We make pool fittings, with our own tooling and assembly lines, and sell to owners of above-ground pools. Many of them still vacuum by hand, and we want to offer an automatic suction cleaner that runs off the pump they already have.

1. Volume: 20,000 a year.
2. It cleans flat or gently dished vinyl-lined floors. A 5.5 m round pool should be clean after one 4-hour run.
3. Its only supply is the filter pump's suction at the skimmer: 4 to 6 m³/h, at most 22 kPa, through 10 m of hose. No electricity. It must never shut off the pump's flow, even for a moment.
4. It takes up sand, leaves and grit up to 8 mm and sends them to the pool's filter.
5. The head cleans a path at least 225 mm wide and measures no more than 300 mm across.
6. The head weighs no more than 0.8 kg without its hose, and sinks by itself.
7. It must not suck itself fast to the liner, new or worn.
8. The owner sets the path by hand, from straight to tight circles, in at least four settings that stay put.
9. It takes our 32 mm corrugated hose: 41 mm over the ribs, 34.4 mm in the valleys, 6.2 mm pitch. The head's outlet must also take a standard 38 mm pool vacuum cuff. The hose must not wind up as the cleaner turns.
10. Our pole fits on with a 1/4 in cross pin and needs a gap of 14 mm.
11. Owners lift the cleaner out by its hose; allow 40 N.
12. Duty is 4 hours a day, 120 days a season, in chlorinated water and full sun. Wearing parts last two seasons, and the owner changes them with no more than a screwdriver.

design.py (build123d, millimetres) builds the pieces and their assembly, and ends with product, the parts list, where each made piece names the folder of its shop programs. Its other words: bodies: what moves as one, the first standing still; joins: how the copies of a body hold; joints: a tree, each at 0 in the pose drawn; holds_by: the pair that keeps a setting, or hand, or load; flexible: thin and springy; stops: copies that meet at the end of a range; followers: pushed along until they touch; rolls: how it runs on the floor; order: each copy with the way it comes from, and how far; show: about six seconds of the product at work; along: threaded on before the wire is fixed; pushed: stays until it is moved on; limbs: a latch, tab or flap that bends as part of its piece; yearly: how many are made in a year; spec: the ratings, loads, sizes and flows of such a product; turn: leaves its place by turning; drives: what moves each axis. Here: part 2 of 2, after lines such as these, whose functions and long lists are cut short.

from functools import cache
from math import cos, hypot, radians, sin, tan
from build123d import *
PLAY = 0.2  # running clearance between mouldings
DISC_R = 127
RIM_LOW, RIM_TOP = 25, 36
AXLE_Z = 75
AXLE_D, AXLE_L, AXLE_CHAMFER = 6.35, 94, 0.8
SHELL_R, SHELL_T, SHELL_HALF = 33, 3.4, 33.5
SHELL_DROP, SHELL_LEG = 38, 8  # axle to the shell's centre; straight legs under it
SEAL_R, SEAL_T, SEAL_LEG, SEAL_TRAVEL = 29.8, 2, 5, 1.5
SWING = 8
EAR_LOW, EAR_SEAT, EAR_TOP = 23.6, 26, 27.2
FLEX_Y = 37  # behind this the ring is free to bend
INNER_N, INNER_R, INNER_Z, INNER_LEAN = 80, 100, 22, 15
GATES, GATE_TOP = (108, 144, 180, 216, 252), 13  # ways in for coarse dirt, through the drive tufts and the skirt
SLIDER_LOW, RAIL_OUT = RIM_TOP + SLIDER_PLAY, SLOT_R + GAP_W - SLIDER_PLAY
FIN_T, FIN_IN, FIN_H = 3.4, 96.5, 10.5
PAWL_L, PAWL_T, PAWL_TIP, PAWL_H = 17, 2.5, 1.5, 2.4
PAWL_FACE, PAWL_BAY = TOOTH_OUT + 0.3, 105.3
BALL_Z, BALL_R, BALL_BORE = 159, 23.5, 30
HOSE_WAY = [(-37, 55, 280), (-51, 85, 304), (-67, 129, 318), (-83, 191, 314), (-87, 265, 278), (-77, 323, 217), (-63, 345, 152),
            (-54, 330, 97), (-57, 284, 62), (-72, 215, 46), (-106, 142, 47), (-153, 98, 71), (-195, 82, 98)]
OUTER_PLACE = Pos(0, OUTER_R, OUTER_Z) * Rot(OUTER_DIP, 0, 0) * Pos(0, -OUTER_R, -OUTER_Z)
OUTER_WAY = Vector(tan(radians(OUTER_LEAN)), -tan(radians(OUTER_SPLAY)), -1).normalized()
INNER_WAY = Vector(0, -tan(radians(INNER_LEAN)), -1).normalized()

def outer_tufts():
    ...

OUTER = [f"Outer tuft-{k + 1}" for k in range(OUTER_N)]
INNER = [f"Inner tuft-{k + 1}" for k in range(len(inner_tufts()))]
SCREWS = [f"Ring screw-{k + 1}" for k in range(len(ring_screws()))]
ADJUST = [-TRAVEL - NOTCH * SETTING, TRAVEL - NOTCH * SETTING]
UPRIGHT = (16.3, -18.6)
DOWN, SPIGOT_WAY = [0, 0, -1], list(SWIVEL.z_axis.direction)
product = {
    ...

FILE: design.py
    "joints": [
        {"name": "oscillator", "type": "hinge", "on": "head", "moves": "oscillator", "at": [0, 0, AXLE_Z], "axis": [1, 0, 0], "range": [-SWING, SWING], "holds_by": "load"},
        *[{"name": side, "type": "slide", "on": "oscillator", "moves": side, "at": [s * SHELL_HALF, 0, AXLE_Z - SHELL_DROP + SEAL_R], "axis": [s, 0, 0],
           "range": [-SEAL_TRAVEL, PLAY], "holds_by": "load"} for side, s in (("right seal", 1), ("left seal", -1))],
        {"name": "adjuster", "type": "hinge", "on": "head", "moves": "adjuster", "at": [0, 0, RIM_TOP], "axis": [0, 0, 1], "range": ADJUST, "holds_by": ["Ring adjuster-1", "Body-1"]},
        {"name": "swivel", "type": "ball", "on": "head", "moves": "swivel", "at": [0, 0, BALL_Z], "axis": [0, 0, 1],
         "range": {"tilt": [-2, 34], "lean": [-38, 1.5], "turn": [-180, 180]}, "holds_by": "load"},
    ],
    # Nothing is electric: the pool's pump draws about 5 m3/h through the two gaps of 6 x 72 beside the oscillator, at 1.6 m/s.
    # That head, 1.25 kPa, on one flank (35 x 72), 38 under the axle, gives 0.12 N m, or 0.1 after the leaks at seals and vents.
    # The water in the closing gap is stopped and throws the shell back, so it starts by itself and rocks at about 8 Hz, with blows of 30 mJ.
    "drives": [{"joint": "oscillator", "by": ["Body-1", "Oscillator-1"], "rated": 0.1, "peak": 0.12, "speed": 260}],
    "stops": [
        {"joint": "oscillator", "at": SWING, "between": ["Oscillator-1", "Impact bumper-1"]},
        {"joint": "oscillator", "at": -SWING, "between": ["Oscillator-1", "Impact bumper-2"]},
        *[{"joint": side, "at": at, "between": [seal, other]} for side, seal in (("right seal", "Side seal-1"), ("left seal", "Side seal-2"))
          for at, other in ((-SEAL_TRAVEL, "Oscillator-1"), (PLAY, "Body-1"))],
        *[{"joint": "adjuster", "at": at, "between": ["Ring adjuster-1", "Body-1"]} for at in ADJUST],
    ],
    "limbs": [
        # Behind its side ears the outer ring is a free spring of 0.4 N/mm; the follower takes it from 1.2 above its rest to 3.6 below
        {"name": "rim", "of": "Outer ring-1", "box": [[-DISC_R, -DISC_R, 0], [DISC_R, FLEX_Y, RIM_TOP]], "at": [0, FLEX_Y, EAR_TOP], "axis": [1, 0, 0],
         "range": [-0.65, 1.55], "with": [name for name, place in zip(OUTER, outer_tufts()) if place.position.Y < FLEX_Y]},
        {"name": "pawl", "of": "Ring adjuster-1", "box": [[0.3 - PAWL_L, 0.5 - PAWL_BAY, RIM_TOP], [3.8, -FIN_IN, SLIDER_LOW + PAWL_H + 0.5]],
         "at": [0.3 - PAWL_L, -PAWL_FACE - PAWL_T / 2, SLIDER_LOW + PAWL_H / 2], "axis": [0, 0, -1], "range": [0, 5.4]},
    ],
    "followers": [
        {"joint": "rim", "between": ["rim", "Ring adjuster-1"], "pushed": True},
        {"joint": "pawl", "between": ["pawl", "Body-1"], "toward": -1},
    ],
    "order": [
        {"put": ["Body-1"]},
        {"put": ["Impact bumper-1", "Impact bumper-2"], "from": DOWN, "travel": 40},
        {"group": "oscillator", "steps": [
            {"put": ["Oscillator-1"]},
            {"put": ["Side seal-1"], "from": [1, 0, 0], "travel": 15},
            {"put": ["Side seal-2"], "from": [-1, 0, 0], "travel": 15}]},
        {"put": ["@oscillator"], "from": DOWN, "travel": 80},
        {"put": ["Axle-1"], "from": [-1, 0, 0], "travel": AXLE_L + 10},
        {"put": ["Keeper screw-1"], "from": DOWN, "travel": 70},
        {"put": ["Ring adjuster-1"], "from": [0, 0, 1], "travel": 20},  # the rim band springs outward to let its barbs through
        {"group": "outer brush", "steps": [
            {"put": ["Outer ring-1"]},
            *[{"put": [name], "from": list((OUTER_PLACE * place * Pos(OUTER_WAY)).position - (OUTER_PLACE * place).position), "travel": 12} for name, place in zip(OUTER, outer_tufts())]]},
        {"put": ["@outer brush"], "from": DOWN, "travel": 30},
        {"put": ["Skirt-1"], "from": DOWN, "travel": 30},
        {"group": "inner brush", "steps": [
            {"put": ["Inner ring-1"]},
            {"put": INNER, "from": list(INNER_WAY), "travel": 12}]},
        {"put": ["@inner brush"], "from": DOWN, "travel": 40},
        {"put": SCREWS, "from": DOWN, "travel": 40},
        {"put": ["Swivel ball-1"], "turn": {"at": [0, 0, BALL_Z], "axis": [0, 0, 1], "angle": 90}, "from": [0, 0, 1], "travel": 20},
        {"put": ["Swivel socket-1"], "from": SPIGOT_WAY, "travel": 30},
        {"group": "hose", "steps": [
            {"put": ["Cuff-1"]},
            {"put": ["Hose-1"], "from": SPIGOT_WAY, "travel": 35}]},
        {"put": ["@hose"], "from": SPIGOT_WAY, "travel": 45},
    ],
    # Suction under the skirt holds it down with about 7 N, which bends the drive tufts by 0.1; they bear 130 N before they fold.
    # The gates and slits leave 1400 mm2 open with the skirt's edge on the floor: 4 mm of wear raises the hold-down to only 30 N.
    # Notch by notch the rear outer tufts stand clear, graze the floor, and take about 1, 2 and 3 N: from a straight path to tight circles.
    # The head has no ballast: the air leaves by the vents and the hose, and it then weighs 0.9 N in water.
    "rolls": {"along": [0, 1, 0], "wheels": []},  # it has no wheels: each blow of the oscillator shuffles it on over its slanted tufts
    "show": [
        {"move": {"adjuster": ADJUST[0], "right seal": -SEAL_TRAVEL, "left seal": -SEAL_TRAVEL}, "seconds": 0.8},
        {"move": {"adjuster": ADJUST[1], "right seal": 0, "left seal": 0}, "seconds": 0.8},
        *[{"move": {"oscillator": SWING * (-1) ** k, "roll": 14 * k, "swivel.tilt": UPRIGHT[0] * sway, "swivel.lean": UPRIGHT[1] * sway, "swivel.turn": 15 * max(k - 12, 0)},
           "seconds": 0.2, "steady": True} for k in range(1, 25) for sway in [round(sin(radians(15 * min(k, 12))), 2)]],
    ],
    "spec": {
        "grams": 800,
        # From the floor at the front gate to the hose's end; 0.22 bar is the most that the skimmer draws, of which the hose takes three quarters
        "flows": [{"of": "water", "bar": 0.22, "in": [0, INNER_R, GATE_TOP / 2], "out": list((Vector(HOSE_WAY[-1]) * 3 + Vector(HOSE_WAY[-2])) / 4), "open": {"oscillator": SWING}, "bore": 8}],
        "loads": [{"on": "Swivel socket-1", "newtons": 40, "way": SPIGOT_WAY}],  # lifted out of the pool by its hose
    },
}
